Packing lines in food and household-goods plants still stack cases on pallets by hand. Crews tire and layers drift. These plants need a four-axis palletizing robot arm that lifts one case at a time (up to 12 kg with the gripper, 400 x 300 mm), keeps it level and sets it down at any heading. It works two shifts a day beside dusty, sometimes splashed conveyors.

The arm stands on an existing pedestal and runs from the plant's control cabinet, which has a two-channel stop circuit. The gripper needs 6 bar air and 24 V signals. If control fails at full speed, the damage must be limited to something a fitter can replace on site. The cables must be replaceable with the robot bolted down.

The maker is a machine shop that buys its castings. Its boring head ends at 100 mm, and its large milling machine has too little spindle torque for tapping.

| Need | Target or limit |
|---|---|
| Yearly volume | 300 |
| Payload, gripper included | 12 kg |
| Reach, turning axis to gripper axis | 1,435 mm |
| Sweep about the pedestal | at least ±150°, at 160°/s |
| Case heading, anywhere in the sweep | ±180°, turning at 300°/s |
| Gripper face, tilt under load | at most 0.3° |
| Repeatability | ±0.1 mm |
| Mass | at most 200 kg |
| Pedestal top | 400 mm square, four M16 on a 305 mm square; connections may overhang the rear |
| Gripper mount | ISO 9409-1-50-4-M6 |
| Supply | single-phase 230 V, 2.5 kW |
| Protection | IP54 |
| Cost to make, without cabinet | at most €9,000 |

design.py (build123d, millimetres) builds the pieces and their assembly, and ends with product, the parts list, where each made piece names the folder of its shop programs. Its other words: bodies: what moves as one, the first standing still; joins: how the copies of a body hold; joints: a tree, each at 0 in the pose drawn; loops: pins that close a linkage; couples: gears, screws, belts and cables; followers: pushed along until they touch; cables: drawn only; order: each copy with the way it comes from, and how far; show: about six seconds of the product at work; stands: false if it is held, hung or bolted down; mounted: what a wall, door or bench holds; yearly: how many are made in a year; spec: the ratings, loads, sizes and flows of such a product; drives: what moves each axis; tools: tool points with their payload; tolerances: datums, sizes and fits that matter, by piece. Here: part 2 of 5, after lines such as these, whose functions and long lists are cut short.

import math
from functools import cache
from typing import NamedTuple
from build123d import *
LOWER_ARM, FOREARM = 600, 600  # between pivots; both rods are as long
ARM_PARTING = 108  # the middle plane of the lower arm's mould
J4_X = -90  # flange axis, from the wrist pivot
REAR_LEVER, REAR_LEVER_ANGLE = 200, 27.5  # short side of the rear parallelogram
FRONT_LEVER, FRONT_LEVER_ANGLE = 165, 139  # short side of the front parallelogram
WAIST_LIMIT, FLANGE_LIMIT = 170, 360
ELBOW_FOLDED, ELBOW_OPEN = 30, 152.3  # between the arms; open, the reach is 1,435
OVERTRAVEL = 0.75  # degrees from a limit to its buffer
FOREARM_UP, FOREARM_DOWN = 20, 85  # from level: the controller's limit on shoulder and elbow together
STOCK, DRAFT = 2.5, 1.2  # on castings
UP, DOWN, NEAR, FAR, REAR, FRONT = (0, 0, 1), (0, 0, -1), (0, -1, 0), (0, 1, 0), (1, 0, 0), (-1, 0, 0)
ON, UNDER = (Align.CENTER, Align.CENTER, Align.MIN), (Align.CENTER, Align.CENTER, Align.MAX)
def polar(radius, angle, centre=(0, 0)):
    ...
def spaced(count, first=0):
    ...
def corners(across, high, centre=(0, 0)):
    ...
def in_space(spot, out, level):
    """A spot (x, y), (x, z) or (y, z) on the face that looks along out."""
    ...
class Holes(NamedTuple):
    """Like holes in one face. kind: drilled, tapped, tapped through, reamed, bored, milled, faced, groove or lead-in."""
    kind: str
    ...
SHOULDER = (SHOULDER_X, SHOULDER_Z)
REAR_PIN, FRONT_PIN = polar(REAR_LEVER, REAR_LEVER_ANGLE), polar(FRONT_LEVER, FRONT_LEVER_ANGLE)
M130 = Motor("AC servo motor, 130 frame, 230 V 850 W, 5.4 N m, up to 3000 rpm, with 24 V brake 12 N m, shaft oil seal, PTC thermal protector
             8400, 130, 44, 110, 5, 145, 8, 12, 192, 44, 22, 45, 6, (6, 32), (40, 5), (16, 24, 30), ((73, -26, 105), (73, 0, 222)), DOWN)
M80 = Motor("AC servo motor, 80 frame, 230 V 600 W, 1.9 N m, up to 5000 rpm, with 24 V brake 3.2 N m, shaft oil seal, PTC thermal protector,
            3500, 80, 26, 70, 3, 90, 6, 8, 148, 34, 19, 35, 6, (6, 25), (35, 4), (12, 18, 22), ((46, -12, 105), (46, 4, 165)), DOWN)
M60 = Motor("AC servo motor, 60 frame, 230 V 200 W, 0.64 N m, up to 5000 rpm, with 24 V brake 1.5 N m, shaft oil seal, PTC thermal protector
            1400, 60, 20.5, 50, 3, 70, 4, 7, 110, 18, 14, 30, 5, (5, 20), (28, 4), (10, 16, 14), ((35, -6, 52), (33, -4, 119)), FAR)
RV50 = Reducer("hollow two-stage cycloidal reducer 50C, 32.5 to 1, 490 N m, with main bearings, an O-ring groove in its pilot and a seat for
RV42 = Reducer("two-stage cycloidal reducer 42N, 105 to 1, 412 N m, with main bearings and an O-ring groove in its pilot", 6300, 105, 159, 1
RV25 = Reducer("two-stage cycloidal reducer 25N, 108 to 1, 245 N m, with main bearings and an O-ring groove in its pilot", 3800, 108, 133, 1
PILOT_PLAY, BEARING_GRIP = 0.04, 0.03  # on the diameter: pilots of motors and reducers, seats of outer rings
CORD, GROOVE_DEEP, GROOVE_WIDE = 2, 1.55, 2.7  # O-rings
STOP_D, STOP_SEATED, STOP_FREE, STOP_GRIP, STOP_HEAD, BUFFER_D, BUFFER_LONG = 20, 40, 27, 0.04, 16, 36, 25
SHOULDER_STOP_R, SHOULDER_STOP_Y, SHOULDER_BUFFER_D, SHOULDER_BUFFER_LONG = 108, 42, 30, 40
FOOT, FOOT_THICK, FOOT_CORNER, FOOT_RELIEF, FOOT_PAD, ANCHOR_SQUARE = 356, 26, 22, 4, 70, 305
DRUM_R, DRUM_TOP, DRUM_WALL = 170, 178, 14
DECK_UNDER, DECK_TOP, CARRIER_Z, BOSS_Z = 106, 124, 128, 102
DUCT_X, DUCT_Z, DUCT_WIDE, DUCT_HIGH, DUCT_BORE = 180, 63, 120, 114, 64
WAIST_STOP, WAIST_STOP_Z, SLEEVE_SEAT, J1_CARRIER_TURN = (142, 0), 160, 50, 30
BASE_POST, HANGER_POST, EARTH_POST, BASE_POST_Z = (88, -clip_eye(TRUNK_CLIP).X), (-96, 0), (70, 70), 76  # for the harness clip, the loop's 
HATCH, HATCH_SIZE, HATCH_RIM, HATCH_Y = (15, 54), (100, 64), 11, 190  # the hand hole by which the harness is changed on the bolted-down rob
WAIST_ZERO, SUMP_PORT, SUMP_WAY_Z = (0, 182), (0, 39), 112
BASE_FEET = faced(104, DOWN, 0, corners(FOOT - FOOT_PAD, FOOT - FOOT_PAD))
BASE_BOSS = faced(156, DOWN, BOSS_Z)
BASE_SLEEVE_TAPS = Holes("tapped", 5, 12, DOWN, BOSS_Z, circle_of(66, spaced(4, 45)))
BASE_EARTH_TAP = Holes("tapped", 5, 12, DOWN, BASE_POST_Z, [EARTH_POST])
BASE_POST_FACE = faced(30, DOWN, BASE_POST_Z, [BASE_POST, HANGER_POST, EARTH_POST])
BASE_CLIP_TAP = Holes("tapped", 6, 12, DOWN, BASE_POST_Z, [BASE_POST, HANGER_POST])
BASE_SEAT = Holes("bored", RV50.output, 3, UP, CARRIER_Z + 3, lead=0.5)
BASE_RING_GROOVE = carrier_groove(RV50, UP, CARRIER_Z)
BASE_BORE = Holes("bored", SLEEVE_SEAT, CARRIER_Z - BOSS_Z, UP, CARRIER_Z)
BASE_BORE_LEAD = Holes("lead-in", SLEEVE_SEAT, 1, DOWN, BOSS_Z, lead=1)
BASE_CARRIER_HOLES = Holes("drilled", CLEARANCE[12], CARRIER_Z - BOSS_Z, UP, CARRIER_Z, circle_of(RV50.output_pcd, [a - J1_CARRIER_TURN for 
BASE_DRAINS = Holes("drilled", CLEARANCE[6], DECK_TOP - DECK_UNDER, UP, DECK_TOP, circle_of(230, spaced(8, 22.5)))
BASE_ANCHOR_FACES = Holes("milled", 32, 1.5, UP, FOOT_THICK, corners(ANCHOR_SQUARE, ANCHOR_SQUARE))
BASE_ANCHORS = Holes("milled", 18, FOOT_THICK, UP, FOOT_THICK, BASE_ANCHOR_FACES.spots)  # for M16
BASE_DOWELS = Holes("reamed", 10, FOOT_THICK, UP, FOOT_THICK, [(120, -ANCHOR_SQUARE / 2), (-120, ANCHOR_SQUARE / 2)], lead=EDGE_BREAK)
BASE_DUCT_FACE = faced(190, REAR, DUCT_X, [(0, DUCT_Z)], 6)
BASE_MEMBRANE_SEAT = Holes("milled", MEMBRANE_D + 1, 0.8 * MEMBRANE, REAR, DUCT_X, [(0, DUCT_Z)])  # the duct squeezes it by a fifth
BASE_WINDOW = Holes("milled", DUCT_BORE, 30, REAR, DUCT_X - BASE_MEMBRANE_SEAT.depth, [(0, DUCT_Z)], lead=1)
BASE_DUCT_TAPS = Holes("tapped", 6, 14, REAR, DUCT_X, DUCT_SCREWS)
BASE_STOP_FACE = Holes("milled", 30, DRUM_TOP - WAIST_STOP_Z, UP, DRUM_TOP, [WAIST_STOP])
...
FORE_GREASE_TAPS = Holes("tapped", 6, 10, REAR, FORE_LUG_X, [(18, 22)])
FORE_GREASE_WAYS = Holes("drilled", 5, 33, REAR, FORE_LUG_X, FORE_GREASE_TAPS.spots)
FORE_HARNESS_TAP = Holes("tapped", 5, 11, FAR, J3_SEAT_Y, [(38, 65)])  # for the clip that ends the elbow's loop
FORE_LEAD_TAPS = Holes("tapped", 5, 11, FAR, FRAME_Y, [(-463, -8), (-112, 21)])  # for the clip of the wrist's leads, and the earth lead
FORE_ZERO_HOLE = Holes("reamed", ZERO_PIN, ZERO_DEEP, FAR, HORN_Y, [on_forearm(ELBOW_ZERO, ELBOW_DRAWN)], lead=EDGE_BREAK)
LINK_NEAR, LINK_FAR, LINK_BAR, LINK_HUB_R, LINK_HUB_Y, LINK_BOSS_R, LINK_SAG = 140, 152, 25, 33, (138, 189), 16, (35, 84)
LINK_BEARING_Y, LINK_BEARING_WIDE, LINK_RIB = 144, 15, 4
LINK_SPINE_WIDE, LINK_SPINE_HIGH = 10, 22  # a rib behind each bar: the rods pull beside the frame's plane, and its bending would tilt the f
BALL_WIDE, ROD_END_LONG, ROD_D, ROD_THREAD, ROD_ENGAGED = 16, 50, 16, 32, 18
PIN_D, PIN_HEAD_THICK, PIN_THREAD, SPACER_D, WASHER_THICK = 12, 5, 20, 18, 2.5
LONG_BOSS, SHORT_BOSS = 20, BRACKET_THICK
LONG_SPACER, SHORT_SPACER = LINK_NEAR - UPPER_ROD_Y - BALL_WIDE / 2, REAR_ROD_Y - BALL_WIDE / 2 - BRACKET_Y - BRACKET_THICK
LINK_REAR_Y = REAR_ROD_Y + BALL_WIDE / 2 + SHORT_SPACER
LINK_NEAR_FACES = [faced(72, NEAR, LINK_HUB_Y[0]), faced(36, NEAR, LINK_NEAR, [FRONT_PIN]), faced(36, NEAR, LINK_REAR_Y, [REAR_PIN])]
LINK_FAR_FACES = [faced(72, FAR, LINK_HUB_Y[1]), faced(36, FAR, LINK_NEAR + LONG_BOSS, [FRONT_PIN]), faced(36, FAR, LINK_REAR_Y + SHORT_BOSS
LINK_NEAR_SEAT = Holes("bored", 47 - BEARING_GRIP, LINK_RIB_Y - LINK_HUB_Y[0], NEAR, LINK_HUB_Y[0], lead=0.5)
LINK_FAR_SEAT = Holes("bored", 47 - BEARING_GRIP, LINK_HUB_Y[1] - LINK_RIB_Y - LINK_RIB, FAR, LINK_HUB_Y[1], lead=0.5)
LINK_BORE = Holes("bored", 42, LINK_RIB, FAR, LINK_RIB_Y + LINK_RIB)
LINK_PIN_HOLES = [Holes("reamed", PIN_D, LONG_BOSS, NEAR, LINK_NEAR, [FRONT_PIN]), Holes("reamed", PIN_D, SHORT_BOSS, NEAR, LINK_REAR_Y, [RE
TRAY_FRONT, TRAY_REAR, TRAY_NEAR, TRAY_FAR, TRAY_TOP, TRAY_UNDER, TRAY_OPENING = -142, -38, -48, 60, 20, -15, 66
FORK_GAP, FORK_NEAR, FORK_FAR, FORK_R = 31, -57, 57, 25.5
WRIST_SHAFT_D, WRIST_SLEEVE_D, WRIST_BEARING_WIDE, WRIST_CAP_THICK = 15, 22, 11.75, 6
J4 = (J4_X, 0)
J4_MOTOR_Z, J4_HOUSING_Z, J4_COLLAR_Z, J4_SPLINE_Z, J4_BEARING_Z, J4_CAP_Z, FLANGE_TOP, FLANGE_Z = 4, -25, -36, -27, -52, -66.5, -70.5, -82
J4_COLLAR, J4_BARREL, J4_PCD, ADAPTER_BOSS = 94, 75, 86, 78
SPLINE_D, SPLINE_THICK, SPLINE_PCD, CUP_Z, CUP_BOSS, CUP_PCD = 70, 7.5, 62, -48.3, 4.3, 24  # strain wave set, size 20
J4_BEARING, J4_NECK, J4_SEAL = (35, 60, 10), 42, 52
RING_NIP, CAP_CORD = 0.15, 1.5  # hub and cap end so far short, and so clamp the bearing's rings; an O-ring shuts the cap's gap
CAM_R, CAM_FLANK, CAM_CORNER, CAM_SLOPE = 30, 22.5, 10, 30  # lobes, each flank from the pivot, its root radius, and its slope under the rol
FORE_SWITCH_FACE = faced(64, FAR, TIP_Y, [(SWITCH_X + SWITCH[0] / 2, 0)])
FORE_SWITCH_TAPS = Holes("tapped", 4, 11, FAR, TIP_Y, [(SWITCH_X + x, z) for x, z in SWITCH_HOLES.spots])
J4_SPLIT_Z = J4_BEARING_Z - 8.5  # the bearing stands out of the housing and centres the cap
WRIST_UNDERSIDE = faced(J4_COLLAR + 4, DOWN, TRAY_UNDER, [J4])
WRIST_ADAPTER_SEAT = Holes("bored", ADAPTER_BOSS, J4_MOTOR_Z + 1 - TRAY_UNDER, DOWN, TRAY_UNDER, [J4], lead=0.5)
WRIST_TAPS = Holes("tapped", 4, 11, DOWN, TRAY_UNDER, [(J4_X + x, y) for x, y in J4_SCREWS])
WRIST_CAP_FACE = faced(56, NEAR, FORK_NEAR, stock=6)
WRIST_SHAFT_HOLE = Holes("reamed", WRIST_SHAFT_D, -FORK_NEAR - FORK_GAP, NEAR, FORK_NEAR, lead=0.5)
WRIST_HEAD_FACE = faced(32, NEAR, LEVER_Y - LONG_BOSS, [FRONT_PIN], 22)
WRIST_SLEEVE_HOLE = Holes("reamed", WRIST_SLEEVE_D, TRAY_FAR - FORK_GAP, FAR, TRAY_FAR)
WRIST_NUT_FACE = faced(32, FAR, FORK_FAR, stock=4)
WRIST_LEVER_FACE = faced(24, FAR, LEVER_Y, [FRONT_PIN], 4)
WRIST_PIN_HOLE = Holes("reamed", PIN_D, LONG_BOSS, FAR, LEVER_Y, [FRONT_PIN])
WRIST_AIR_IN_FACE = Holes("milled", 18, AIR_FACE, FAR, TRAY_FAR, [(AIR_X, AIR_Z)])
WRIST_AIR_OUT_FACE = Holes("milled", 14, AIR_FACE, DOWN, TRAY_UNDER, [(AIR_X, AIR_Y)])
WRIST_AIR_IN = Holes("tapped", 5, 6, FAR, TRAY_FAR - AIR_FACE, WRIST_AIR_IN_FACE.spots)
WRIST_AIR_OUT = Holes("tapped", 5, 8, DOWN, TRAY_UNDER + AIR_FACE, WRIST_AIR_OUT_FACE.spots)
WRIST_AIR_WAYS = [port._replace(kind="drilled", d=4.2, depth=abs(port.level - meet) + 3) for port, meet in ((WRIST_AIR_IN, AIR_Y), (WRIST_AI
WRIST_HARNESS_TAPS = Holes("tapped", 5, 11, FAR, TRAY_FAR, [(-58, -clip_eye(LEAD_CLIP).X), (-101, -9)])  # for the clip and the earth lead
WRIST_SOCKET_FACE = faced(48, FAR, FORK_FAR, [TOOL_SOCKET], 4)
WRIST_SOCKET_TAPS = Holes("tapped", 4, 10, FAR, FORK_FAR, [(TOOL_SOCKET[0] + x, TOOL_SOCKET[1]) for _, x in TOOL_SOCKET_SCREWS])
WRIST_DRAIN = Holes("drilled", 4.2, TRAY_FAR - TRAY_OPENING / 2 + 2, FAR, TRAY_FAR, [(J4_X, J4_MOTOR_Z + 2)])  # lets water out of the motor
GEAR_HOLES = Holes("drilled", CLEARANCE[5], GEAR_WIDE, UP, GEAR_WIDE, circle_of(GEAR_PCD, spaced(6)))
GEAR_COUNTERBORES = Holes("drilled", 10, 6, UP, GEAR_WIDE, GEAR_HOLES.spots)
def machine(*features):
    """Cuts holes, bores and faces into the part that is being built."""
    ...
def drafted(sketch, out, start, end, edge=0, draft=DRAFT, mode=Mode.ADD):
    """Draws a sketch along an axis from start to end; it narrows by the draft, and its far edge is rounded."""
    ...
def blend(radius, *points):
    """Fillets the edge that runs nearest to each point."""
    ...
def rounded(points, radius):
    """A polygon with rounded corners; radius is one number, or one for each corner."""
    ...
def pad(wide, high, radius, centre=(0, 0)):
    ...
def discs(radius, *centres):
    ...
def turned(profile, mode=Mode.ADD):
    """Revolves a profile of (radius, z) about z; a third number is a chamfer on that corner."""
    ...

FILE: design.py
def tangent(centre, radius, point, side):
    """Where a line from point touches a circle."""
    angle = math.degrees(math.atan2(point[1] - centre[1], point[0] - centre[0]) + side * math.acos(radius / math.dist(centre, point)))
    return polar(radius, angle, centre)


# ---------------------------------------------------------------- castings
@cache
def base_pattern():
    slope = math.tan(math.radians(1.5))
    top_r = DRUM_R - slope * (DRUM_TOP - FOOT_THICK)
    with BuildPart() as base:
        drafted(pad(FOOT, FOOT, FOOT_CORNER), UP, FOOT_RELIEF, FOOT_THICK, 2.5)
        for centre in BASE_FEET.spots:
            drafted(pad(FOOT_PAD, FOOT_PAD, FOOT_CORNER, centre), UP, FOOT_RELIEF, -STOCK, draft=3)
        with BuildSketch(Plane.XZ):  # the drum, with its flare at the foot
            with BuildLine():
                Polyline((DRUM_R + 3, FOOT_THICK), (DRUM_R + 3, FOOT_THICK - 4), (0, FOOT_THICK - 4), (0, DRUM_TOP), (top_r - 1.5, DRUM_TOP), (top_r, DRUM_TOP - 1.5), (DRUM_R - 0.1, FOOT_THICK + 3))
                RadiusArc((DRUM_R - 0.1, FOOT_THICK + 3), (DRUM_R + 3, FOOT_THICK), -3.3)
            make_face()
        revolve(axis=Axis.Z)
        drafted(pad(60, DUCT_WIDE + 10, 5, (DUCT_X + 5 - 30, 0)), UP, FOOT_RELIEF, DUCT_Z + DUCT_HIGH / 2 + 2, 3)  # the duct's pad
        fillet(edges(Select.NEW), 2)
        drafted(pad(HATCH_SIZE[0] + 2 * HATCH_RIM + 10, 60, 4, (HATCH[0], HATCH_Y + 5 - 30)), UP, FOOT_RELIEF, SUMP_WAY_Z + 22, 3)  # the hand hole's pad
        drafted(pad(30, 40, 4, (WAIST_ZERO[0], HATCH_Y + 4 - 20)), UP, FOOT_THICK, BASE_ZERO_HOLE.level, draft=1)
        drafted(discs(top_r - DRUM_WALL), UP, DRUM_TOP, DECK_TOP, 5, 2, Mode.SUBTRACT)
        drafted(discs(RV50.output / 2 + 10), UP, DECK_TOP, BASE_SEAT.level, draft=20)
        blend(4, (RV50.output / 2 + 10, 0, DECK_TOP))
        drafted(pad(46, 60, 12, (WAIST_STOP[0] - 4, 0)), UP, DECK_TOP, WAIST_STOP_Z + STOCK, 2)  # the boss of the waist's stop
        fillet(edges(Select.NEW), 2)
    return base.part


@cache
def base_core():
    with BuildPart() as core:
        drafted(discs(DRUM_R - DRUM_WALL), UP, FOOT_RELIEF, DECK_UNDER, 6, 1.5)
        drafted(discs(76), UP, DECK_UNDER, BOSS_Z - STOCK, draft=20, mode=Mode.SUBTRACT)
        blend(4, (76, 0, DECK_UNDER))
        drafted(pad(36, 110, 0, (SUMP_PORT[0], 115)), UP, DECK_UNDER + 1, BOSS_Z - STOCK + 0.5, draft=30, mode=Mode.SUBTRACT)  # a rib round the grease's way
        drafted(discs(12, *BASE_POST_FACE.spots), UP, DECK_UNDER, BASE_POST_Z - STOCK, draft=3, mode=Mode.SUBTRACT)
        drafted(discs(SLEEVE_SEAT / 2 - STOCK), UP, BOSS_Z - 10, BASE_SEAT.level + 20)
        drafted(pad(*HATCH_SIZE, 16, HATCH), FAR, 120, HATCH_Y + 10, draft=0)
    return core.part


def make_base():
    with BuildPart() as base:
        add(base_pattern())
        add(base_core(), mode=Mode.SUBTRACT)
        machine(BASE_FEET, BASE_BOSS, BASE_SLEEVE_TAPS, BASE_EARTH_TAP, BASE_POST_FACE, BASE_CLIP_TAP, BASE_SEAT, BASE_BORE, BASE_BORE_LEAD, BASE_CARRIER_HOLES)
        machine(BASE_DRAINS, BASE_ANCHOR_FACES, BASE_ANCHORS, BASE_DOWELS, BASE_DUCT_FACE, BASE_MEMBRANE_SEAT, BASE_WINDOW, BASE_DUCT_TAPS)
        machine(BASE_STOP_FACE, BASE_STOP_SEAT, BASE_STOP_HOLE, BASE_ZERO_HOLE, BASE_HATCH_FACE, BASE_HATCH_TAPS)
        machine(BASE_RING_GROOVE, BASE_SUMP, BASE_SUMP_PORT, BASE_PLUG_ROOM, BASE_PLUG_TAP, BASE_SUMP_WAY)
    return base.part


@cache
def connector_box_pattern():
    with BuildPart() as box:
        drafted(pad(BOX_WIDE, BOX_HIGH, 7, (0, BOX_Z)), REAR, BOX_REAR + STOCK, BOX_FRONT, 4)
        drafted(pad(DUCT_WIDE, DUCT_HIGH, 14, (0, DUCT_Z)), REAR, BOX_FRONT + 4, DUCT_X - STOCK)
        fillet(edges(Select.NEW), 2)
    return box.part


@cache
def connector_box_core():
    with BuildPart() as core:
        drafted(pad(BOX_WIDE - 2 * BOX_WALL, BOX_HIGH - 2 * BOX_WALL, 6, (0, BOX_Z)), REAR, BOX_REAR + STOCK, BOX_FRONT + BOX_WALL, 3)
        drafted(discs(8.5, *PANEL_SCREWS), REAR, BOX_FRONT, BOX_REAR + STOCK, draft=DRAFT, mode=Mode.SUBTRACT)
        drafted(pad(DUCT_WIDE - 2 * BOX_WALL, DUCT_HIGH - 2 * BOX_WALL - 4, 10, (0, DUCT_Z + 2)), REAR, BOX_FRONT + BOX_WALL + 4, DUCT_X + DUCT_END + 1, 3)
    return core.part


def make_connector_box():
    with BuildPart() as box:
        add(connector_box_pattern())
        add(connector_box_core(), mode=Mode.SUBTRACT)
        machine(BOX_END_FACE, BOX_WINDOW, BOX_END_HOLES, BOX_END_SPOTS, BOX_RIM, BOX_TAPS)
    return box.part


def upright_outline():
    with BuildSketch(mode=Mode.PRIVATE) as outline:
        with BuildLine():
            front, back = tangent(SHOULDER, UPRIGHT_R, UPRIGHT_KNEE, -1), polar(UPRIGHT_R, 38, SHOULDER)
            Polyline(front, UPRIGHT_KNEE, UPRIGHT_CHIN, (-150, UPRIGHT_CHIN[1]), (-140, TABLE_TOP - 12), (UPRIGHT_REAR, TABLE_TOP - 12), (UPRIGHT_REAR, back[1] - 16), (UPRIGHT_REAR - 14, back[1]), back)
            ThreePointArc(back, polar(UPRIGHT_R, 120, SHOULDER), front)
        make_face()
        for corner, radius in ((UPRIGHT_KNEE, 30), (UPRIGHT_CHIN, 10), (back, 8), ((-140, TABLE_TOP - 12), 5)):
            fillet(outline.vertices().sort_by_distance((*corner, 0))[0], radius)
    return outline.sketch_local


def both_ways(sketch, near, far, edge=0, parting=0, draft=DRAFT, mode=Mode.ADD):
    """Draws a sketch to both sides of the parting, along y."""
    drafted(sketch, FAR, parting, near, edge, draft, mode)
    drafted(sketch, FAR, parting, far, edge, draft, mode)


def roofed(low, high, reach=400):
    """All between two heights, less the draft of a face that runs along y."""
    fall = reach * math.tan(math.radians(DRAFT))
    return rounded([(0, low), (reach, low + fall), (reach, high - fall), (0, high), (-reach, high - fall), (-reach, low + fall)], 0)


def stop_bosses():
    """Round the shoulder's two pins; each runs out into the ring on the side to which its pin is pushed."""
    with BuildSketch(mode=Mode.PRIVATE) as outline:
        for spot, angle, way in zip(SHOULDER_STOPS, SHOULDER_STOP_ANGLES, (-1, 1)):
            SlotCenterPoint((Vector(spot) + Vector(polar(88, angle + 25 * way, SHOULDER))) / 2, spot, STOP_BOSS_D)
    return outline.sketch_local


def facet(start, end):
    """Bevels the upright's near face along one side of its front."""
    along = (in_space(end, FAR, 0) - in_space(start, FAR, 0)).normalized()
    with BuildSketch(Plane(in_space(start, FAR, UPRIGHT_NEAR), x_dir=FAR, z_dir=along), mode=Mode.PRIVATE) as wedge:
        add(rounded([(0, FACET_WIDE), (0, -FACET_WIDE), (2 * FACET_DEEP, -FACET_WIDE)], 0))
    return extrude(wedge.sketch, 250, both=True, mode=Mode.PRIVATE)


def lifting_eye_outline():
    with BuildSketch(mode=Mode.PRIVATE) as outline:
        front, back = polar(UPRIGHT_R - 1, 85, SHOULDER), polar(UPRIGHT_R + 6, 32, SHOULDER)
        add(rounded([front, tangent(EYE, EYE_R, front, -1), tangent(EYE, EYE_R, back, 1), back, SHOULDER], 0))
        add(discs(EYE_R, EYE))
    return outline.sketch_local


@cache
def turntable_pattern():
    sole, deck = TABLE_UNDER - STOCK - 3, TABLE_TOP + DECK_STOCK
    with BuildPart() as table:
        turned([(0, sole), (TABLE_R, sole), (TABLE_R, TABLE_BAND), (TABLE_R + 2, TABLE_BAND + 2), (TABLE_R + 2, TABLE_TOP - 6), (TABLE_R - 1, TABLE_TOP - 3), (TABLE_R - 1, deck), (0, deck)])
        halves = [drafted(roofed(sole, top), REAR, DECK_CUT_X + 8, end, draft=0, mode=Mode.PRIVATE) for top, end in ((TABLE_TOP - 0.3, -200), (deck, 200))]
        add(halves[0] + halves[1], mode=Mode.INTERSECT)
        with BuildPart(mode=Mode.PRIVATE) as upright:
            both_ways(upright_outline(), UPRIGHT_NEAR, UPRIGHT_FAR, 2)
            add([facet(tangent(SHOULDER, UPRIGHT_R, UPRIGHT_KNEE, -1), UPRIGHT_KNEE), facet(UPRIGHT_KNEE, UPRIGHT_CHIN)], mode=Mode.SUBTRACT)
        add(upright.part)
        blend(5, (-110, UPRIGHT_NEAR, TABLE_TOP - 2))
        drafted(discs(RING_R, SHOULDER), FAR, UPRIGHT_FAR - 1, RING_Y, 1.5)
        drafted(stop_bosses(), FAR, 0, SHOULDER_STOP_Y + STOCK)
        both_ways(lifting_eye_outline(), *EYE_Y, 1.5)
        for start in EYE_Y:
            drafted(discs(EYE_HOLE / 2 + abs(start) * math.tan(math.radians(2)), EYE), FAR, start, 0, draft=2, mode=Mode.SUBTRACT)
        drafted(rounded([(-212, 258), (-196, 221), (-140, 221), (-110, 240), (-110, 262), (-200, 286)], (6, 8, 0, 0, 8, 8)), FAR, UPRIGHT_FAR - 3, 92, 3, 4)  # the gusset under the arm
        drafted(rounded([polar(r, a, SHOULDER) for r, a in ((74, -24), (114, -20), (114, -8), (115, 10), (120, 24), (112, 30), (74, 36))], 4), FAR, UPRIGHT_FAR - 3, BRACKET_Y + STOCK)  # the rod bracket's pad
        both_ways(rounded([(NOSE_X, 187), (-160, 187), (-160, 240), (NOSE_X, 240)], 2), -13, 13, 2)
        for way in (1, -1):  # the lugs on the rim
            drafted(pad(RIM_LUG_WIDE, RIM_LUG_Z[1] - RIM_LUG_Z[0], (15, 15, 3, 3), (0, sum(RIM_LUG_Z) / 2)), FAR, way * (TABLE_R - 5), way * RIM_LUG_Y, 2, 2)
        both_ways(rounded([(150, TABLE_UNDER + 3), (BOX_PAD_X + STOCK, TABLE_UNDER + 3), (BOX_PAD_X + STOCK, TABLE_TOP - 2), (150, TABLE_TOP - 2)], 2), -40, 40, 2)  # the encoder box's pad
        drafted(discs(RECESS_R, SHOULDER), FAR, UPRIGHT_NEAR, J2_MOTOR_Y - STOCK, 2, 2, Mode.SUBTRACT)
        drafted(rounded([(-150, LEDGE_Z), (-40, LEDGE_Z), (-40, 536), (-150, 536)], 6), FAR, UPRIGHT_NEAR, J2_MOTOR_Y - STOCK + 1, 2, 2, Mode.SUBTRACT)  # open for the motor's leads
        drafted(discs(RV42.flange / 2 - 1, SHOULDER), FAR, TABLE_J2_ROOM.level, J2_SEAT_Y + STOCK, mode=Mode.SUBTRACT)
        for start in (J2_MOTOR_Y - STOCK - 2, J2_SEAT_Y + STOCK + 2):
            drafted(discs(M130.pilot / 2 - STOCK - 1 + abs(start) * math.tan(math.radians(2)), SHOULDER), FAR, start, 0, draft=2, mode=Mode.SUBTRACT)
    return table.part


@cache
def turntable_under_core():
    with BuildPart() as core:
        sole = TABLE_UNDER - 10
        turned([(SEAT_RING_R, sole), (TABLE_R - SKIRT_WALL, sole), (TABLE_R - SKIRT_WALL, TABLE_BAND, 5), (SEAT_RING_R, TABLE_BAND, 5)])
        rib = 2 * WAIST_STOP[0] * math.sin(math.radians(WAIST_LIMIT + OVERTRAVEL)) - BUFFER_D
        drafted(pad(60, rib, 0, (-WAIST_STOP[0], 0)), UP, TABLE_TOP, sole, draft=0, mode=Mode.SUBTRACT)  # the waist's buffer runs in the ring channel, and meets this rib
        blend(3, *[(-r, s * rib / 2, TABLE_UNDER) for r in (SEAT_RING_R, TABLE_R - SKIRT_WALL) for s in (1, -1)])
        turned([(0, sole), (RV50.pilot / 2 - STOCK, sole), (RV50.pilot / 2 - STOCK - 1, TABLE_CEILING - STOCK, 3), (28.5, TABLE_CEILING - STOCK, 2), (28, TABLE_TOP + 25), (0, TABLE_TOP + 25)])
    return core.part


@cache
def turntable_upright_core():
    wall = UPRIGHT_WALL
    with BuildPart() as core:
        with BuildSketch(mode=Mode.PRIVATE) as room:
            add(rounded([(-268, 430), (UPRIGHT_KNEE[0] + wall, UPRIGHT_KNEE[1] + 4), (-216, TABLE_TOP + 2), (UPRIGHT_REAR - wall, TABLE_TOP + 2), (UPRIGHT_REAR - wall, LEDGE_Z - wall), (-150, LEDGE_Z - wall), (-150, 430)], (0, 20, 8, 8, 6, 0, 0)))
            add(discs(UPRIGHT_R + 1, SHOULDER), mode=Mode.SUBTRACT)
        both_ways(room.sketch_local, WINDOW_Y[0] - 1, UPRIGHT_FAR - wall, draft=0)
        drafted(pad(WINDOW_Y[1] - WINDOW_Y[0], WINDOW_Z[1] - WINDOW_Z[0], 5, (sum(WINDOW_Y) / 2, sum(WINDOW_Z) / 2)), REAR, -300, -259, draft=0)
        drafted(pad(WINDOW_Y[1] - WINDOW_Y[0], 60, 5, (sum(WINDOW_Y) / 2, WINDOW_Z[0] + 30)), REAR, -260, -235, draft=0)
        drafted(discs(22, (0, 320)), REAR, -100, UPRIGHT_REAR + 25, draft=0)  # the core's second print
        drafted(stop_bosses(), FAR, SHOULDER_STOP_Y - STOP_SEATED - 6, UPRIGHT_FAR, draft=0, mode=Mode.SUBTRACT)
    return core.part


def make_turntable():
    with BuildPart() as table:
        add(turntable_pattern())
        add([turntable_under_core(), turntable_upright_core()], mode=Mode.SUBTRACT)
        machine(TABLE_FACE, TABLE_PILOT, TABLE_BEARING_SEAT, TABLE_SEAL_SEAT, TABLE_CASE_TAPS, TABLE_ZERO_HOLE, TABLE_VENTS)
        drafted(pad(2 * TABLE_R, 3 * TABLE_R, 0, (DECK_CUT_X + TABLE_R, 0)), UP, TABLE_TOP, TABLE_TOP + 2 * DECK_STOCK, draft=0, mode=Mode.SUBTRACT)
        machine(TABLE_SEAL_LEAD, TABLE_DECK_TAPS, TABLE_MOTOR_GROOVE, TABLE_MOTOR_PILOT, TABLE_PINION_ROOM, TABLE_MOTOR_TAPS, TABLE_GUARD_TAPS, TABLE_GREASE_TAPS)
        machine(TABLE_BOX_FACE, TABLE_BOX_TAPS, TABLE_BOX_TOP_TAPS, TABLE_NOSE_TAPS, TABLE_WALL_TAP, TABLE_J2_GREASE_TAPS, TABLE_J2_GREASE_WAYS)
        machine(TABLE_STOP_WINDOW, TABLE_COVER_TAPS, TABLE_STANDOFF_TAP, TABLE_STOP_FACES, TABLE_STOP_SEATS)
        machine(TABLE_J2_MOTOR_FACE, TABLE_J2_GROOVE, TABLE_J2_PILOT_LEAD, TABLE_J2_MOTOR_TAPS, TABLE_CLIP_TAP)
        machine(TABLE_BRACKET_FACE, TABLE_J2_ROOM, TABLE_J2_PILOT, TABLE_J2_GREASE_ROOM, TABLE_J2_MOTOR_PILOT, TABLE_J2_CASE_TAPS, TABLE_J2_ZERO_HOLE, TABLE_BRACKET_TAPS, TABLE_BRACKET_DOWELS)
    return table.part


@cache
def cable_guard_casting():
    x0, x1 = GUARD_X
    top = TABLE_TOP + GUARD_HIGH
    with BuildPart() as guard:
        wall = [(GUARD_FRONT, GUARD_OPEN_Y), (x0, GUARD_Y), (x1 + 2, GUARD_Y), (x1 + 2, GUARD_Y + GUARD_WALL + 3), (x0 + 7, GUARD_Y + GUARD_WALL + 3), (GUARD_FRONT + GUARD_WALL + 1, GUARD_OPEN_Y)]
        drafted(rounded(wall, (0, 7, 2, 0, 4, 0)), UP, TABLE_TOP - STOCK - 2, top + 2, draft=0)
        foot = [(x0 - 10, GUARD_Y + 38), (x0 + 4, GUARD_Y + 4), (x1 + 2, GUARD_Y + 4), (x1 + 2, GUARD_Y + 38)]
        drafted(rounded(foot, 0), UP, TABLE_TOP - STOCK - 2, GUARD_SPOTS.level, draft=0)
        outline = [(-90, TABLE_TOP - STOCK - 1.5), (x1 + 1.5, TABLE_TOP - STOCK - 1.5), (x1 + 1.5, top - 18), (x1 - 18, top + 1.5), (-90, top + 1.5)]
        drafted(rounded(outline, (0, 0, 8, 8, 0)), FAR, GUARD_OPEN_Y, GUARD_Y - 1, mode=Mode.INTERSECT)
        drafted(discs(GUARD_BOSS_D / 2, *GUARD_BOSSES), FAR, GUARD_Y, GUARD_Y - 8, 1.5, 5)
        blend(1.5, *[(x, GUARD_Y, z + GUARD_BOSS_D / 2) for x, z in GUARD_BOSSES])
    return guard.part

def make_cable_guard():
    with BuildPart() as guard:
        add(cable_guard_casting())
        machine(GUARD_FACE, GUARD_HOLES, GUARD_SPOTS)
    return guard.part


@cache
def encoder_box_pattern():
    with BuildPart() as box:
        drafted(pad(CASE_WIDE, CASE_HIGH, 6, (0, CASE_Z)), REAR, CASE_REAR + STOCK, BOX_PAD_X - STOCK)
    return box.part


@cache
def encoder_box_core():
    with BuildPart() as core:
        drafted(pad(CASE_WIDE - 2 * CASE_WALL, CASE_HIGH - 2 * CASE_WALL, 5, (0, CASE_Z)), REAR, CASE_REAR + STOCK, BOX_PAD_X + CASE_END, 2)
        drafted(discs(6.5, *LID_SCREWS), REAR, CASE_REAR - 30, CASE_REAR + STOCK, draft=0, mode=Mode.SUBTRACT)
        drafted(discs(5, *BOARD_SCREWS), REAR, BOX_PAD_X + CASE_END - 1, BOARD_X, draft=4, mode=Mode.SUBTRACT)
    return core.part


def make_encoder_box():
    with BuildPart() as box:
        add(encoder_box_pattern())
        add(encoder_box_core(), mode=Mode.SUBTRACT)
        machine(CASE_END_FACE, CASE_END_HOLES, CASE_GLAND_TAPS, CASE_RIM, CASE_LID_TAPS, CASE_BOARD_TAPS)
    return box.part


def arm_half(u):
    return ARM_ROOT_R + (ARM_NECK - ARM_ROOT_R) * u / ARM_NECK_U


def root_disc(radius, rear):
    """A disc round the shoulder, flat behind."""
    return pierced(discs(radius), pad(radius, 2 * radius, 0, (rear + radius / 2, 0)))


def lower_arm_outline():
    with BuildSketch(mode=Mode.PRIVATE) as outline:
        with BuildLine():
            neck, heel = (ARM_NECK, ARM_NECK_U), (ARM_REAR, -math.sqrt(ARM_ROOT_R ** 2 - ARM_REAR ** 2))
            root, head = tangent((0, 0), ARM_ROOT_R, neck, -1), tangent(TIP, ARM_TIP_R, neck, 1)
            Polyline(*[(-x, u) for x, u in (root, neck, head)])
            Polyline(heel, *ROD_RELIEF, neck, head)
            ThreePointArc(heel, (0, -ARM_ROOT_R), (-root[0], root[1]))
            ThreePointArc(head, (0, LOWER_ARM + ARM_TIP_R), (-head[0], head[1]))
        make_face()
        for corner, radius in ((heel, 40), (neck, 200), *((corner, 90) for corner in ROD_RELIEF)):
            fillet(outline.vertices().sort_by_distance((*corner, 0))[0], radius)
    return outline.sketch_local


@cache
def lower_arm_pattern():
    with BuildPart() as arm:
        both_ways(lower_arm_outline(), ARM_NEAR, ARM_FAR, 4, ARM_PARTING)
        with BuildSketch(mode=Mode.PRIVATE) as step:  # the root is thicker
            add(rounded([(ARM_REAR - 6, 0), *((x - 6, u) for x, u in ROD_RELIEF[:2]), *((5 - arm_half(u), u) for u in (ROD_RELIEF[1][1], 0))], 0))
            Circle(ARM_STEP_R, mode=Mode.INTERSECT)
        drafted(step.sketch_local, FAR, ARM_NEAR, ARM_NEAR - ARM_STEP, draft=30)
        drafted(root_disc(ARM_ROOT_R - 1, ARM_REAR - 1), FAR, ARM_NEAR + 4, ARM_BOSS_Y - STOCK)
        lug = [LUG_TOE, polar(-LUG_REAR / math.sin(math.radians(LUG_FRONT)), 90 + LUG_FRONT), (LUG_REAR, LUG_TOP), (-70, LUG_TOP), (LUG_TOE[0], 100)]
        drafted(rounded(lug, 4), FAR, ARM_PARTING, LUG_Y, 2)
        drafted(discs(ARM_TIP_R - 0.6, TIP), FAR, ARM_NEAR + 4, SKIRT_Y, 1.5)
        fillet(edges(Select.NEW), 2)
        drafted(discs(RV25.pilot / 2 - 0.5, TIP), FAR, SKIRT_Y, J3_FACE_Y - 3 - STOCK, mode=Mode.SUBTRACT)
        drafted(pad(56, 22, 6, (16, ARM_RIB_U)), FAR, ARM_NEAR + 4, ARM_RIB_Y, 4, 3)  # the rib under the elbow
        fillet(edges(Select.NEW), 2.5)
        drafted(discs(STOP_D, ELBOW_STOP), FAR, ARM_NEAR, ELBOW_STOP_Y - STOCK)
        drafted(discs(10, ELBOW_ZERO), FAR, ARM_NEAR, ELBOW_ZERO_Y, 2)
        blend(2, in_space(polar(10, 180, ELBOW_ZERO), NEAR, ARM_NEAR))
        drafted(discs(ARM_TIP_R - 1, TIP), FAR, ARM_FAR - 4, ARM_FAR + STOCK)
        drafted(discs(43, TIP), FAR, ARM_FAR + STOCK, ELBOW_WEB_Y + STOCK, 2, 2, Mode.SUBTRACT)
    return arm.part


@cache
def lower_arm_core():
    with BuildPart() as core:
        (front, low), (neck, high), rear = *((arm_half(u) - ARM_WALL - 1, u) for u in (95, 522)), min(ROD_RELIEF)[0] - ARM_WALL - 1
        x, u = ELBOW_STOP[0] + STOP_D, ELBOW_STOP[1] - STOP_D  # the corner with the stop stays solid
        room = [(rear, low), (neck, high), (x, high), (x, u), (ARM_WALL + 1 - arm_half(u), u), (-front, low)]
        both_ways(rounded(room, 10), ARM_NEAR + ARM_WALL, ARM_FAR - ARM_WALL, 4, ARM_PARTING)
        both_ways(pad(56, 70, 6, (0, 72)), ARM_NEAR + ARM_WALL + 1, ARM_FAR - ARM_WALL - 1, 3, ARM_PARTING)  # the cables' way from the hub
        drafted(discs(ARM_POCKET_R + 1), FAR, ARM_FAR, ARM_WEB_Y + STOCK, 2)
        for u in ARM_WINDOWS:
            both_ways(pad(*ARM_WINDOW, (0, u)), ARM_NEAR - 20, ARM_FAR + 20, 0, ARM_PARTING)
    return core.part


def make_lower_arm():
    with BuildPart() as arm:
        add(lower_arm_pattern())
        add(lower_arm_core(), mode=Mode.SUBTRACT)
        machine(ARM_ROOT_FACE, ARM_ROOT_SEAT, ARM_ROOT_HOLES, ARM_SKIRT_BORE, ARM_TIP_SEAT, ARM_TIP_HOLES, ARM_STOP_FACE, ARM_STOP_SEAT, ARM_STOP_HOLE, ARM_CABLE_HOLES)
        machine(ARM_ROOT_WEB, ARM_TIP_FACE, ARM_STUB_SEAT, ARM_TIP_WEB, ARM_STUB_TAPS, ARM_HUB_COVER_TAPS, ARM_COVER_TAPS, ARM_EARTH_TAP, ARM_HOSE_TAP, ARM_HARNESS_TAP)
        machine(*ARM_GREASE_PORTS, *ARM_GREASE_TAPS, *ARM_GREASE_WAYS, *ARM_RING_GROOVES, *ARM_ZERO_HOLES, *ARM_ZERO_WAYS)
    return arm.part


def tapering(high, start, end, less=0):
    return [(x, s * (high(x) - less)) for s, x in ((1, start), (1, end), (-1, end), (-1, start))]


def elbow_horns():
    """What meets the elbow's buffer with the arms folded, and with them open."""
    (x, z), (far_x, far_z) = (on_forearm(ELBOW_STOP, opening) for opening in (ELBOW_FOLDED - OVERTRAVEL, ELBOW_OPEN + OVERTRAVEL))
    gap = BUFFER_D / 2 - (ELBOW_STOP_Y - STOP_FREE - BUFFER_LONG) * math.tan(math.radians(DRAFT))
    angle = math.degrees(math.atan2(far_z, far_x) + math.asin(gap / math.hypot(x, z)))
    return (rounded([(-50, z + gap), (x - 17, z + gap), (x - 17, -8), (-50, 6)], 3),
            rounded([polar(60, angle), polar(HORN_R, angle), polar(HORN_R, angle + 8), (60, 16)], 3))


@cache
def forearm_casting():
    folded, stretched = elbow_horns()
    with BuildPart() as arm:
        both_ways(rounded(tapering(beam_high, -30, -FOREARM + 4), 0), -BEAM_Y, BEAM_Y, 3)
        both_ways(rounded(tapering(frame_high, -30, -FOREARM + 4, -0.6), 0), -FRAME_Y, FRAME_Y, 2.5)
        drafted(discs(HUB_R), FAR, 0, HUB_NEAR, 2)
        drafted(discs(HUB_R), FAR, 0, J3_SEAT_Y + STOCK)
        drafted(roofed(-HUB_FLAT, HUB_FLAT), REAR, -2 * FOREARM, FOREARM, draft=0, mode=Mode.INTERSECT)
        both_ways(discs(TIP_R + 0.6, NOSE), -TIP_Y - STOCK, TIP_Y + STOCK)
        blend(2, *[(-FOREARM / 2, y, z) for y, z in corners(2 * BEAM_Y, 2 * frame_high(-FOREARM / 2))])
        lug = rounded([(-22, 40), (40, -14), (FORE_LUG_X, -14), (FORE_LUG_X, HUB_R + 2), (-22, HUB_R + 2)], (0, 0, 2, 3, 3))
        drafted(lug, FAR, 0, -9, 1.5)
        drafted(lug, FAR, 0, J3_SEAT_Y + STOCK)
        for horn in (folded, stretched, discs(10, *FORE_ZERO_HOLE.spots)):
            drafted(horn, FAR, 0, HORN_Y)
        drafted(stretched, FAR, 0, -4, 1.5)
        drafted(discs(HUB_RECESS_R + 0.5), FAR, HUB_NEAR, J3_MOTOR_Y - STOCK, 2, 2, Mode.SUBTRACT)
        drafted(discs(50), FAR, J3_SEAT_Y + STOCK, J3_MOTOR_Y + 22, 4, 2, Mode.SUBTRACT)
        for start in (J3_MOTOR_Y - STOCK, J3_MOTOR_Y + 22):
            drafted(discs(M80.pilot / 2 - STOCK - 1 + abs(start) * math.tan(math.radians(2))), FAR, start, 0, draft=2, mode=Mode.SUBTRACT)
        for (start, end), floor in zip(POCKETS, POCKET_FLOORS):
            drafted(rounded(tapering(frame_high, start, end, POCKET_RIM), 4), FAR, -FRAME_Y, -floor, 2, 2, Mode.SUBTRACT)
        drafted(rounded(tapering(frame_high, *CHANNEL, POCKET_RIM - 0.5), 5), FAR, FRAME_Y, CHANNEL_FLOOR, 2, 2, Mode.SUBTRACT)
    return arm.part


def make_forearm():
    with BuildPart() as arm:
        add(forearm_casting())
        machine(FORE_MOTOR_FACE, FORE_PILOT_LEAD, FORE_MOTOR_GROOVE, FORE_MOTOR_TAPS, FORE_CLIP_TAPS, FORE_NEAR_FACE, FORE_NEAR_SEAT)
        machine(FORE_HUB_FACE, FORE_PILOT, FORE_MOTOR_PILOT, FORE_CASE_TAPS, FORE_FAR_FACE, FORE_FAR_SEAT, FORE_TIP_BORE, FORE_COVER_TAPS)
        machine(*FORE_TOP_TAPS, FORE_GREASE_TAPS, FORE_GREASE_WAYS, FORE_HARNESS_TAP, FORE_LEAD_TAPS, FORE_ZERO_HOLE, FORE_SWITCH_FACE, FORE_SWITCH_TAPS)
    return arm.part


LINK_PARTING, LINK_FRAME_Y = LINK_NEAR + 2, LINK_NEAR + 0.5


def link_spine_outline():
    with BuildSketch(mode=Mode.PRIVATE) as outline:
        middle = rounded([polar(1, FRONT_LEVER_ANGLE + 90, FRONT_PIN), (0, 0), REAR_PIN, LINK_SAG], (2, 20, 2, 300))
        offset(middle, LINK_SPINE_WIDE / 2)
        inside = offset(middle, -LINK_SPINE_WIDE / 2 - 4, mode=Mode.PRIVATE)
        offset(inside, 4, mode=Mode.SUBTRACT)
    return outline.sketch_local


@cache
def elbow_link_casting():
    half = LINK_BAR / 2
    with BuildPart() as link:
        with BuildSketch(mode=Mode.PRIVATE) as frame:
            add(rounded([polar(half, FRONT_LEVER_ANGLE + 90, FRONT_PIN), (-18, -12), (16, -7), polar(half, REAR_LEVER_ANGLE - 90, REAR_PIN), (REAR_PIN[0], REAR_PIN[1] + half),
                         (LINK_SAG[0], LINK_SAG[1] + half), (FRONT_PIN[0], FRONT_PIN[1] + half)], (0, 0, 0, 0, 0, 300, 0)))
        both_ways(frame.sketch_local, LINK_FRAME_Y, LINK_FAR, 0, LINK_PARTING)
        window = rounded([(-92, 88), (0, 14), (111, 74), (LINK_SAG[0], LINK_SAG[1] - half)], (2.5, 30, 2.5, 300))
        drafted(window, FAR, LINK_FAR, LINK_NEAR, mode=Mode.SUBTRACT)
        drafted(link_spine_outline(), FAR, LINK_FAR - 1, LINK_FAR + LINK_SPINE_HIGH, 2)
        fillet(edges(Select.NEW), 2)
        for pin, face in ((FRONT_PIN, LINK_NEAR + LONG_BOSS), (REAR_PIN, LINK_FAR)):  # the ribs run out to each boss's face
            drafted(discs(LINK_BOSS_R + 3, pin), FAR, face, LINK_HUB_Y[1], draft=-50, mode=Mode.SUBTRACT)
        both_ways(discs(LINK_HUB_R), LINK_HUB_Y[0] - STOCK, LINK_HUB_Y[1] + STOCK, 0, LINK_PARTING)
        fillet(edges(Select.NEW), 2)
        both_ways(discs(LINK_BOSS_R, FRONT_PIN), LINK_NEAR - STOCK, LINK_NEAR + LONG_BOSS + STOCK, 0, LINK_PARTING)
        both_ways(discs(LINK_BOSS_R, REAR_PIN), LINK_REAR_Y - STOCK, LINK_FAR + STOCK, 0, LINK_PARTING)
    return link.part


def make_elbow_link():
    with BuildPart() as link:
        add(elbow_link_casting())
        machine(*LINK_NEAR_FACES, *LINK_FAR_FACES, LINK_NEAR_SEAT, LINK_FAR_SEAT, LINK_BORE, *LINK_PIN_HOLES)
    return link.part


@cache
def wrist_casting():
    inner, lever_top = TRAY_OPENING / 2, FRONT_PIN[1] + 17
    with BuildPart() as wrist:
        tray = rounded([(TRAY_FRONT, TRAY_FAR), (TRAY_FRONT, -22), (TRAY_FRONT + 26, TRAY_NEAR), (TRAY_REAR, TRAY_NEAR), (TRAY_REAR, TRAY_FAR)], (5, 14, 14, 0, 0))
        drafted(tray, UP, 0, TRAY_UNDER)
        drafted(tray, UP, 0, lever_top + 2)
        drafted(discs(J4_COLLAR / 2, J4), UP, TRAY_UNDER + 1, TRAY_UNDER - STOCK, draft=3)
        side = rounded([(TRAY_FRONT - 9, -40), (0, -40), (0, TRAY_TOP), (-30, TRAY_TOP + 4), (FRONT_PIN[0] + 9, lever_top), (TRAY_FRONT - 2, lever_top), (TRAY_FRONT - 2, 60)], (0, 0, 0, 10, 16, 17, 0))
        drafted(side, FAR, -100, 100, draft=0, mode=Mode.INTERSECT)
        with BuildSketch(mode=Mode.PRIVATE) as sweep:  # the front wall falls from the lever to the tray
            with BuildLine():
                Polyline((-22, TRAY_TOP), (-100, TRAY_TOP), (-100, 140), (inner + 4, 140), (inner + 2, 96))
                ThreePointArc((inner + 2, 96), (17, 44), (-22, TRAY_TOP))
            make_face()
        drafted(sweep.sketch_local, REAR, -160, 10, draft=0, mode=Mode.SUBTRACT)
        lean = 120 * math.tan(math.radians(DRAFT))
        drafted(rounded([(J4_X - inner - 9 - lean, -60), (10, -60), (10, inner + lean), (J4_X - inner - 9 - lean, inner + lean)], (0, 0, 0, 6)), UP, TRAY_TOP + 120, TRAY_TOP + 0.01, mode=Mode.SUBTRACT)
        for start in (TRAY_TOP + 1, TRAY_UNDER - STOCK):
            grown = TRAY_OPENING - 2 + 2 * abs(start) * math.tan(math.radians(DRAFT))
            drafted(pad(grown, grown, 10 + (grown - TRAY_OPENING + 2) / 2, J4), UP, start, 0, mode=Mode.SUBTRACT)
        for y0, y1 in ((TRAY_NEAR, -FORK_GAP + STOCK), (FORK_GAP - STOCK, TRAY_FAR)):  # the fork
            for end in (TRAY_TOP, TRAY_UNDER):
                drafted(pad(44, y1 - y0, 0, (TRAY_REAR + 16, (y0 + y1) / 2)), UP, 0, end)
        for end in (9, -9):  # the rib on the near arm
            drafted(rounded([(-78, TRAY_NEAR + 1), (-10, TRAY_NEAR + 1), (-10, TRAY_NEAR - 6), (-60, TRAY_NEAR - 5)], 0), UP, 0, end, draft=6)
        for radius, y0, y1 in ((FORK_R, FORK_NEAR - STOCK, -FORK_GAP + STOCK), (CAM_R, FORK_GAP - STOCK, TRAY_FAR)):
            with BuildPart(mode=Mode.PRIVATE) as eye:
                drafted(discs(radius), FAR, y0, y1, draft=0)
                fall, over = 0.8, 35
                drafted(rounded([(y0, 0), (y0 + fall, -over), (y1 - fall, -over), (y1, 0), (y1 - fall, over), (y0 + fall, over)], 0), REAR, -over, over, draft=0, mode=Mode.INTERSECT)
            add(eye.part)
    return wrist.part


FORK_SLOT = (TRAY_REAR + 1, 40)  # milled between the fork's arms, along x


def cam_flanks(radius, off=0):
    """Where the cam's lower and upper flank, moved out by off, cross a circle round the pivot: two angles."""
    turn = math.degrees(math.acos((CAM_FLANK + off) / radius))
    return CAM_SLOPE - FOREARM_UP - turn, FOREARM_DOWN - CAM_SLOPE + turn


def cam_valley():
    """What is milled off the far eye, between the lobes."""
    (low, high), (low_end, high_end) = cam_flanks(FORK_R), cam_flanks(CAM_R + 2)
    with BuildSketch(mode=Mode.PRIVATE) as valley:
        with BuildLine():
            ThreePointArc(*[polar(FORK_R, a) for a in (low, (low + high) / 2, high)])
            ThreePointArc(*[polar(CAM_R + 2, a) for a in (low_end, (low + high) / 2, high_end)])
            for root, end in ((low, low_end), (high, high_end)):
                Line(polar(FORK_R, root), polar(CAM_R + 2, end))
        make_face()
        fillet(valley.vertices().sort_by_distance((0, 0, 0))[:2], CAM_CORNER)
    return valley.sketch_local


def make_wrist_body():
    with BuildPart() as wrist:
        add(wrist_casting())
        drafted(pad(FORK_SLOT[1] - FORK_SLOT[0], 2 * FORK_GAP, 8, (sum(FORK_SLOT) / 2, 0)), UP, -CAM_R - 0.5, CAM_R + 0.5, draft=0, mode=Mode.SUBTRACT)
        drafted(cam_valley(), FAR, FORK_GAP, TRAY_FAR, draft=0, mode=Mode.SUBTRACT)
        machine(WRIST_UNDERSIDE, WRIST_ADAPTER_SEAT, WRIST_TAPS, WRIST_CAP_FACE, WRIST_SHAFT_HOLE, WRIST_HEAD_FACE)
        machine(WRIST_NUT_FACE, WRIST_SLEEVE_HOLE, WRIST_LEVER_FACE, WRIST_PIN_HOLE, WRIST_HARNESS_TAPS, WRIST_SOCKET_FACE, WRIST_SOCKET_TAPS, WRIST_DRAIN)
        machine(WRIST_AIR_IN_FACE, WRIST_AIR_OUT_FACE, WRIST_AIR_IN, WRIST_AIR_OUT, *WRIST_AIR_WAYS)
    return wrist.part


# ---------------------------------------------------------------- turned pieces, about z
def gear_outline(teeth):
    """Involute teeth of 20 degrees; the first stands on +x."""
    pitch_r, angle = MODULE * teeth / 2, math.radians(20)
    base_r, tip_r, root_r = pitch_r * math.cos(angle), pitch_r + MODULE, pitch_r - 1.25 * MODULE

    def half(r):
        roll = math.acos(min(base_r / r, 1))
        return math.degrees((math.pi * MODULE / 2 - BACKLASH) / (2 * pitch_r) + math.tan(angle) - angle - math.tan(roll) + roll)

    flank = [(r, half(r)) for r in (root_r + 0.5, pitch_r, tip_r)]
    foot, edges = flank[0][1] + math.degrees(0.3 / root_r), []
    for a in spaced(teeth):
        for s in (-1, 1):
            edges.append(Edge.make_three_point_arc(*[polar(r, a + s * h) for r, h in flank]))
            edges.append(Edge.make_line(polar(root_r, a + s * foot), polar(flank[0][0], a + s * flank[0][1])))
        edges.append(Edge.make_line(polar(tip_r, a - flank[2][1]), polar(tip_r, a + flank[2][1])))
        edges.append(Edge.make_line(polar(root_r, a + foot), polar(root_r, a + 360 / teeth - foot)))
    return Face(Wire(edges))


GEAR_R, PINION_R = (MODULE * (teeth + 2) / 2 for teeth in (GEAR_TEETH, PINION_TEETH))
TOOTH_LEAD = 2  # chamfer on the ends of the teeth that meet first
GEAR_SHOULDER = TABLE_CEILING + 0.5 - GEAR_Z
GEAR_PROFILE = [(GEAR_BORE / 2, -3), (GEAR_SPIGOT / 2 - 0.01, -3, 0.5), (GEAR_SPIGOT / 2 - 0.01, 0), (GEAR_R, 0), (GEAR_R, GEAR_WIDE, TOOTH_LEAD), (32.5, GEAR_WIDE, 1), (32.5, GEAR_SHOULDER),
                (GEAR_HUB / 2, GEAR_SHOULDER), (GEAR_HUB / 2, GEAR_SHOULDER + 10, 0.5), (GEAR_BORE / 2, GEAR_SHOULDER + 10)]
PINION_Z, PINION_WIDE, PINION_HUB = GEAR_Z - 1, GEAR_WIDE + 2, 36
PINION_LONG = TABLE_TOP - M130.pilot_high - 1 - PINION_Z
PINION_PROFILE = [(M130.shaft / 2, 0, 0.5), (PINION_R, 0, TOOTH_LEAD), (PINION_R, PINION_WIDE), (PINION_HUB / 2, PINION_WIDE, 1), (PINION_HUB / 2, PINION_LONG, 1), (M130.shaft / 2, PINION_LONG, 0.5)]
KEYWAY_OVER = 2.8  # depth in a hub, for a key of 5 or 6


def keyway(motor, low, high):
    with Locations((motor.shaft / 4 + KEYWAY_OVER / 2, 0, low)):
        Box(motor.shaft / 2 + KEYWAY_OVER, motor.key[0], high - low, align=ON, mode=Mode.SUBTRACT)


def cut_teeth(teeth, wide):
    add(Solid.make_cylinder(MODULE * teeth, wide) - Solid.extrude(gear_outline(teeth), (0, 0, wide)), mode=Mode.SUBTRACT)


def make_centre_gear():
    with BuildPart() as gear:
        turned(GEAR_PROFILE)
        machine(GEAR_HOLES, GEAR_COUNTERBORES)
        cut_teeth(GEAR_TEETH, GEAR_WIDE)
    return gear.part


def make_pinion():
    with BuildPart() as pinion:
        turned(PINION_PROFILE)
        keyway(M130, 0, PINION_LONG)
        cut_teeth(PINION_TEETH, PINION_WIDE)
    return pinion.part


def plain(profile, *features):
    with BuildPart() as piece:
        turned(profile)
        if features:
            machine(*features)
    return piece.part


END_WASHER_THICK = 4.5
END_WASHER_PROFILE = [(3.3, 0), (15, 0), (15, END_WASHER_THICK, 0.5), (6.9, END_WASHER_THICK), (3.3, END_WASHER_THICK - 3.6)]
STOP_PROFILE = [(0, -STOP_SEATED), ((STOP_D + STOP_GRIP) / 2, -STOP_SEATED, 1), ((STOP_D + STOP_GRIP) / 2, STOP_FREE, 0.5), (STOP_HEAD / 2, STOP_FREE, 0.5),
                (STOP_HEAD / 2, STOP_FREE + BUFFER_LONG, 1), (0, STOP_FREE + BUFFER_LONG)]
SHOULDER_PIN_PROFILE = [(0, -STOP_SEATED), ((STOP_D + STOP_GRIP) / 2, -STOP_SEATED, 1), ((STOP_D + STOP_GRIP) / 2, SHOULDER_BUFFER_LONG, 1), (0, SHOULDER_BUFFER_LONG)]
STOP_PULLER, SHOULDER_PULLER = (Holes("tapped", 10, 13, UP, end, lead=0.3) for end in (STOP_FREE + BUFFER_LONG, SHOULDER_BUFFER_LONG))
SLEEVE_LONG, SLEEVE_RING_Z = TABLE_TOP - BOSS_Z, 12
SLEEVE_SEAT_R = SLEEVE_SEAT / 2 - 0.02
SLEEVE_PROFILE = [(SLEEVE_BORE / 2, -SLEEVE_FLANGE_THICK, 2), (SLEEVE_FLANGE / 2, -SLEEVE_FLANGE_THICK, 0.5), (SLEEVE_FLANGE / 2, 0), (SLEEVE_SEAT_R, 0), (SLEEVE_SEAT_R, 22, 1),
                  (SLEEVE_D / 2, 22), (SLEEVE_D / 2, SLEEVE_LONG, 1), (SLEEVE_BORE / 2, SLEEVE_LONG, 1)]
STUB_THICK, STUB_SEAL_Z = ARM_FAR - STUB_Y, LINK_BEARING_Y - STUB_Y
STUB_NUT_Z, STUB_THREAD, STUB_NUT_THICK = STUB_SEAL_Z + 2 * LINK_BEARING_WIDE + LINK_RIB, 20, 6
STUB_END = STUB_NUT_Z + STUB_NUT_THICK + 0.5
STUB_PROFILE = [(0, 0), ((STUB_FLANGE - PILOT_PLAY) / 2, 0, 0.5), ((STUB_FLANGE - PILOT_PLAY) / 2, STUB_THICK, 0.5), (17.5, STUB_THICK), (17.5, STUB_SEAL_Z, 0.8), (12.5, STUB_SEAL_Z), (12.5, STUB_NUT_Z - 3, 0.5),
                (STUB_THREAD / 2, STUB_NUT_Z - 3), (STUB_THREAD / 2, STUB_END, 0.7), (0, STUB_END)]
WRIST_RACE_Y = WRIST_SHOULDER_Y + WRIST_BEARING_WIDE
WRIST_SLEEVE_LONG = FORK_FAR + 1 - WRIST_RACE_Y
WRIST_SHAFT_SEAT, WRIST_SHAFT_LONG = FORK_FAR - FORK_NEAR - 2, FORK_FAR - FORK_NEAR + 22
WRIST_SHAFT_PROFILE = [(0, -WRIST_CAP_THICK), (FORK_R, -WRIST_CAP_THICK, 1), (FORK_R, 0), (WRIST_SHAFT_D / 2 - 0.01, 0), (WRIST_SHAFT_D / 2 - 0.01, WRIST_SHAFT_SEAT, 0.7),
                       (6, WRIST_SHAFT_SEAT), (6, WRIST_SHAFT_LONG, 1.2), (0, WRIST_SHAFT_LONG)]
WRIST_KEY, WRIST_KEY_DEEP = 6, 6  # a hexagon socket in its end holds the shaft against the nut


def bush_profile(bore, outside, long):
    return [(bore / 2, 0, 0.3), (outside / 2, 0, 0.5), (outside / 2, long, 0.5), (bore / 2, long, 0.3)]

WRIST_SLEEVE_PROFILE = bush_profile(WRIST_SHAFT_D, WRIST_SLEEVE_D - 0.02, WRIST_SLEEVE_LONG)
WRIST_COLLAR_PROFILE = bush_profile(WRIST_SHAFT_D, WRIST_SLEEVE_D - 0.02, FORK_GAP - WRIST_RACE_Y)
# The spacer is turned over length. With both cones seated in its forearm, it is ground to their measured gap less 0.02, which is the bearings' preload.
WRIST_SPACER_LONG, WRIST_SPACER_STOCK = 2 * (WRIST_RACE_Y - 11), 0.45  # the stock is on each end
WRIST_SPACER_PROFILE = bush_profile(WRIST_SHAFT_D, 20, WRIST_SPACER_LONG)
LONG_SPACER_PROFILE, SHORT_SPACER_PROFILE = (bush_profile(PIN_D + 0.1, SPACER_D, long) for long in (LONG_SPACER, SHORT_SPACER))
LONG_GRIP, SHORT_GRIP = LONG_BOSS + LONG_SPACER + BALL_WIDE, SHORT_BOSS + SHORT_SPACER + BALL_WIDE
LONG_PIN, SHORT_PIN = (LONG_GRIP, 28, 24), (SHORT_GRIP, 20, 17)  # grip, head, across flats


def pin_profile(grip, head):
    return [(0, -PIN_HEAD_THICK), (head / 2, -PIN_HEAD_THICK, 1), (head / 2, 0), (PIN_D / 2 - 0.01, 0), (PIN_D / 2 - 0.01, grip + PIN_THREAD, 1.2), (0, grip + PIN_THREAD)]


def rod_pin(grip, head, flats):
    with BuildPart() as pin:
        turned(pin_profile(grip, head))
        with Locations(*[(0, s * (flats / 2 + 5), 0) for s in (1, -1)]):
            Box(head, 10, PIN_HEAD_THICK, align=UNDER, mode=Mode.SUBTRACT)
    return pin.part


ROD_LONG, ROD_FLATS, ROD_FLAT_AT, ROD_FLAT_LONG = FOREARM - 2 * (ROD_END_LONG - ROD_ENGAGED), 14, 50, 14
ROD_PROFILE = [(0, 0), (6, 0, 1.2), (6, ROD_THREAD), (ROD_D / 2, ROD_THREAD, 1), (ROD_D / 2, ROD_LONG - ROD_THREAD, 1), (6, ROD_LONG - ROD_THREAD), (6, ROD_LONG, 1.2), (0, ROD_LONG)]


def make_levelling_rod():
    with BuildPart() as rod:
        turned(ROD_PROFILE)
        with Locations(*[(s * (ROD_FLATS / 2 + 2), 0, ROD_FLAT_AT) for s in (1, -1)]):  # turned by these, it sets the flange level
            Box(4, ROD_D, ROD_FLAT_LONG, mode=Mode.SUBTRACT)
    return rod.part


SPLINE_RING, CAP_RING, CAP_GROOVE = SPLINE_D + CORD, J4_BEARING[1] + CAP_CORD, (2, 1)  # O-rings round the spline and round the bearing
ADAPTER_PROFILE = [(SPLINE_D / 2, J4_HOUSING_Z + GROOVE_DEEP, 0.5), (SPLINE_D / 2 + GROOVE_WIDE, J4_HOUSING_Z + GROOVE_DEEP), (SPLINE_D / 2 + GROOVE_WIDE, J4_HOUSING_Z),
                   (J4_COLLAR / 2, J4_HOUSING_Z, 0.5), (J4_COLLAR / 2, TRAY_UNDER, 0.5), (ADAPTER_BOSS / 2 - 0.02, TRAY_UNDER), (ADAPTER_BOSS / 2 - 0.02, J4_MOTOR_Z, 0.5),
                   (M60.pilot / 2, J4_MOTOR_Z, 0.5), (M60.pilot / 2, TRAY_UNDER), (SPLINE_D / 2, TRAY_UNDER)]
HOUSING_PROFILE = [(J4_BEARING[1] / 2, J4_SPLIT_Z + CAP_GROOVE[1], 0.3), (J4_BEARING[1] / 2 + CAP_GROOVE[0], J4_SPLIT_Z + CAP_GROOVE[1]), (J4_BEARING[1] / 2 + CAP_GROOVE[0], J4_SPLIT_Z),
                   (J4_BARREL / 2, J4_SPLIT_Z, 0.4), (J4_BARREL / 2, J4_COLLAR_Z), (J4_COLLAR / 2, J4_COLLAR_Z, 0.5), (J4_COLLAR / 2, J4_HOUSING_Z, 0.5),
                   (SPLINE_D / 2, J4_HOUSING_Z, 0.3), (SPLINE_D / 2, J4_SPLINE_Z), (26, J4_SPLINE_Z), (26, J4_BEARING_Z), (J4_BEARING[1] / 2, J4_BEARING_Z)]
J4_RACE_Z = J4_BEARING_Z - J4_BEARING[2]
CAP_PROFILE = [(J4_SEAL / 2, J4_CAP_Z, 0.4), (J4_BARREL / 2, J4_CAP_Z, 0.5), (J4_BARREL / 2, J4_SPLIT_Z - RING_NIP, 0.4), (J4_BEARING[1] / 2, J4_SPLIT_Z - RING_NIP, 0.3), (J4_BEARING[1] / 2, J4_RACE_Z), (J4_SEAL / 2, J4_RACE_Z)]
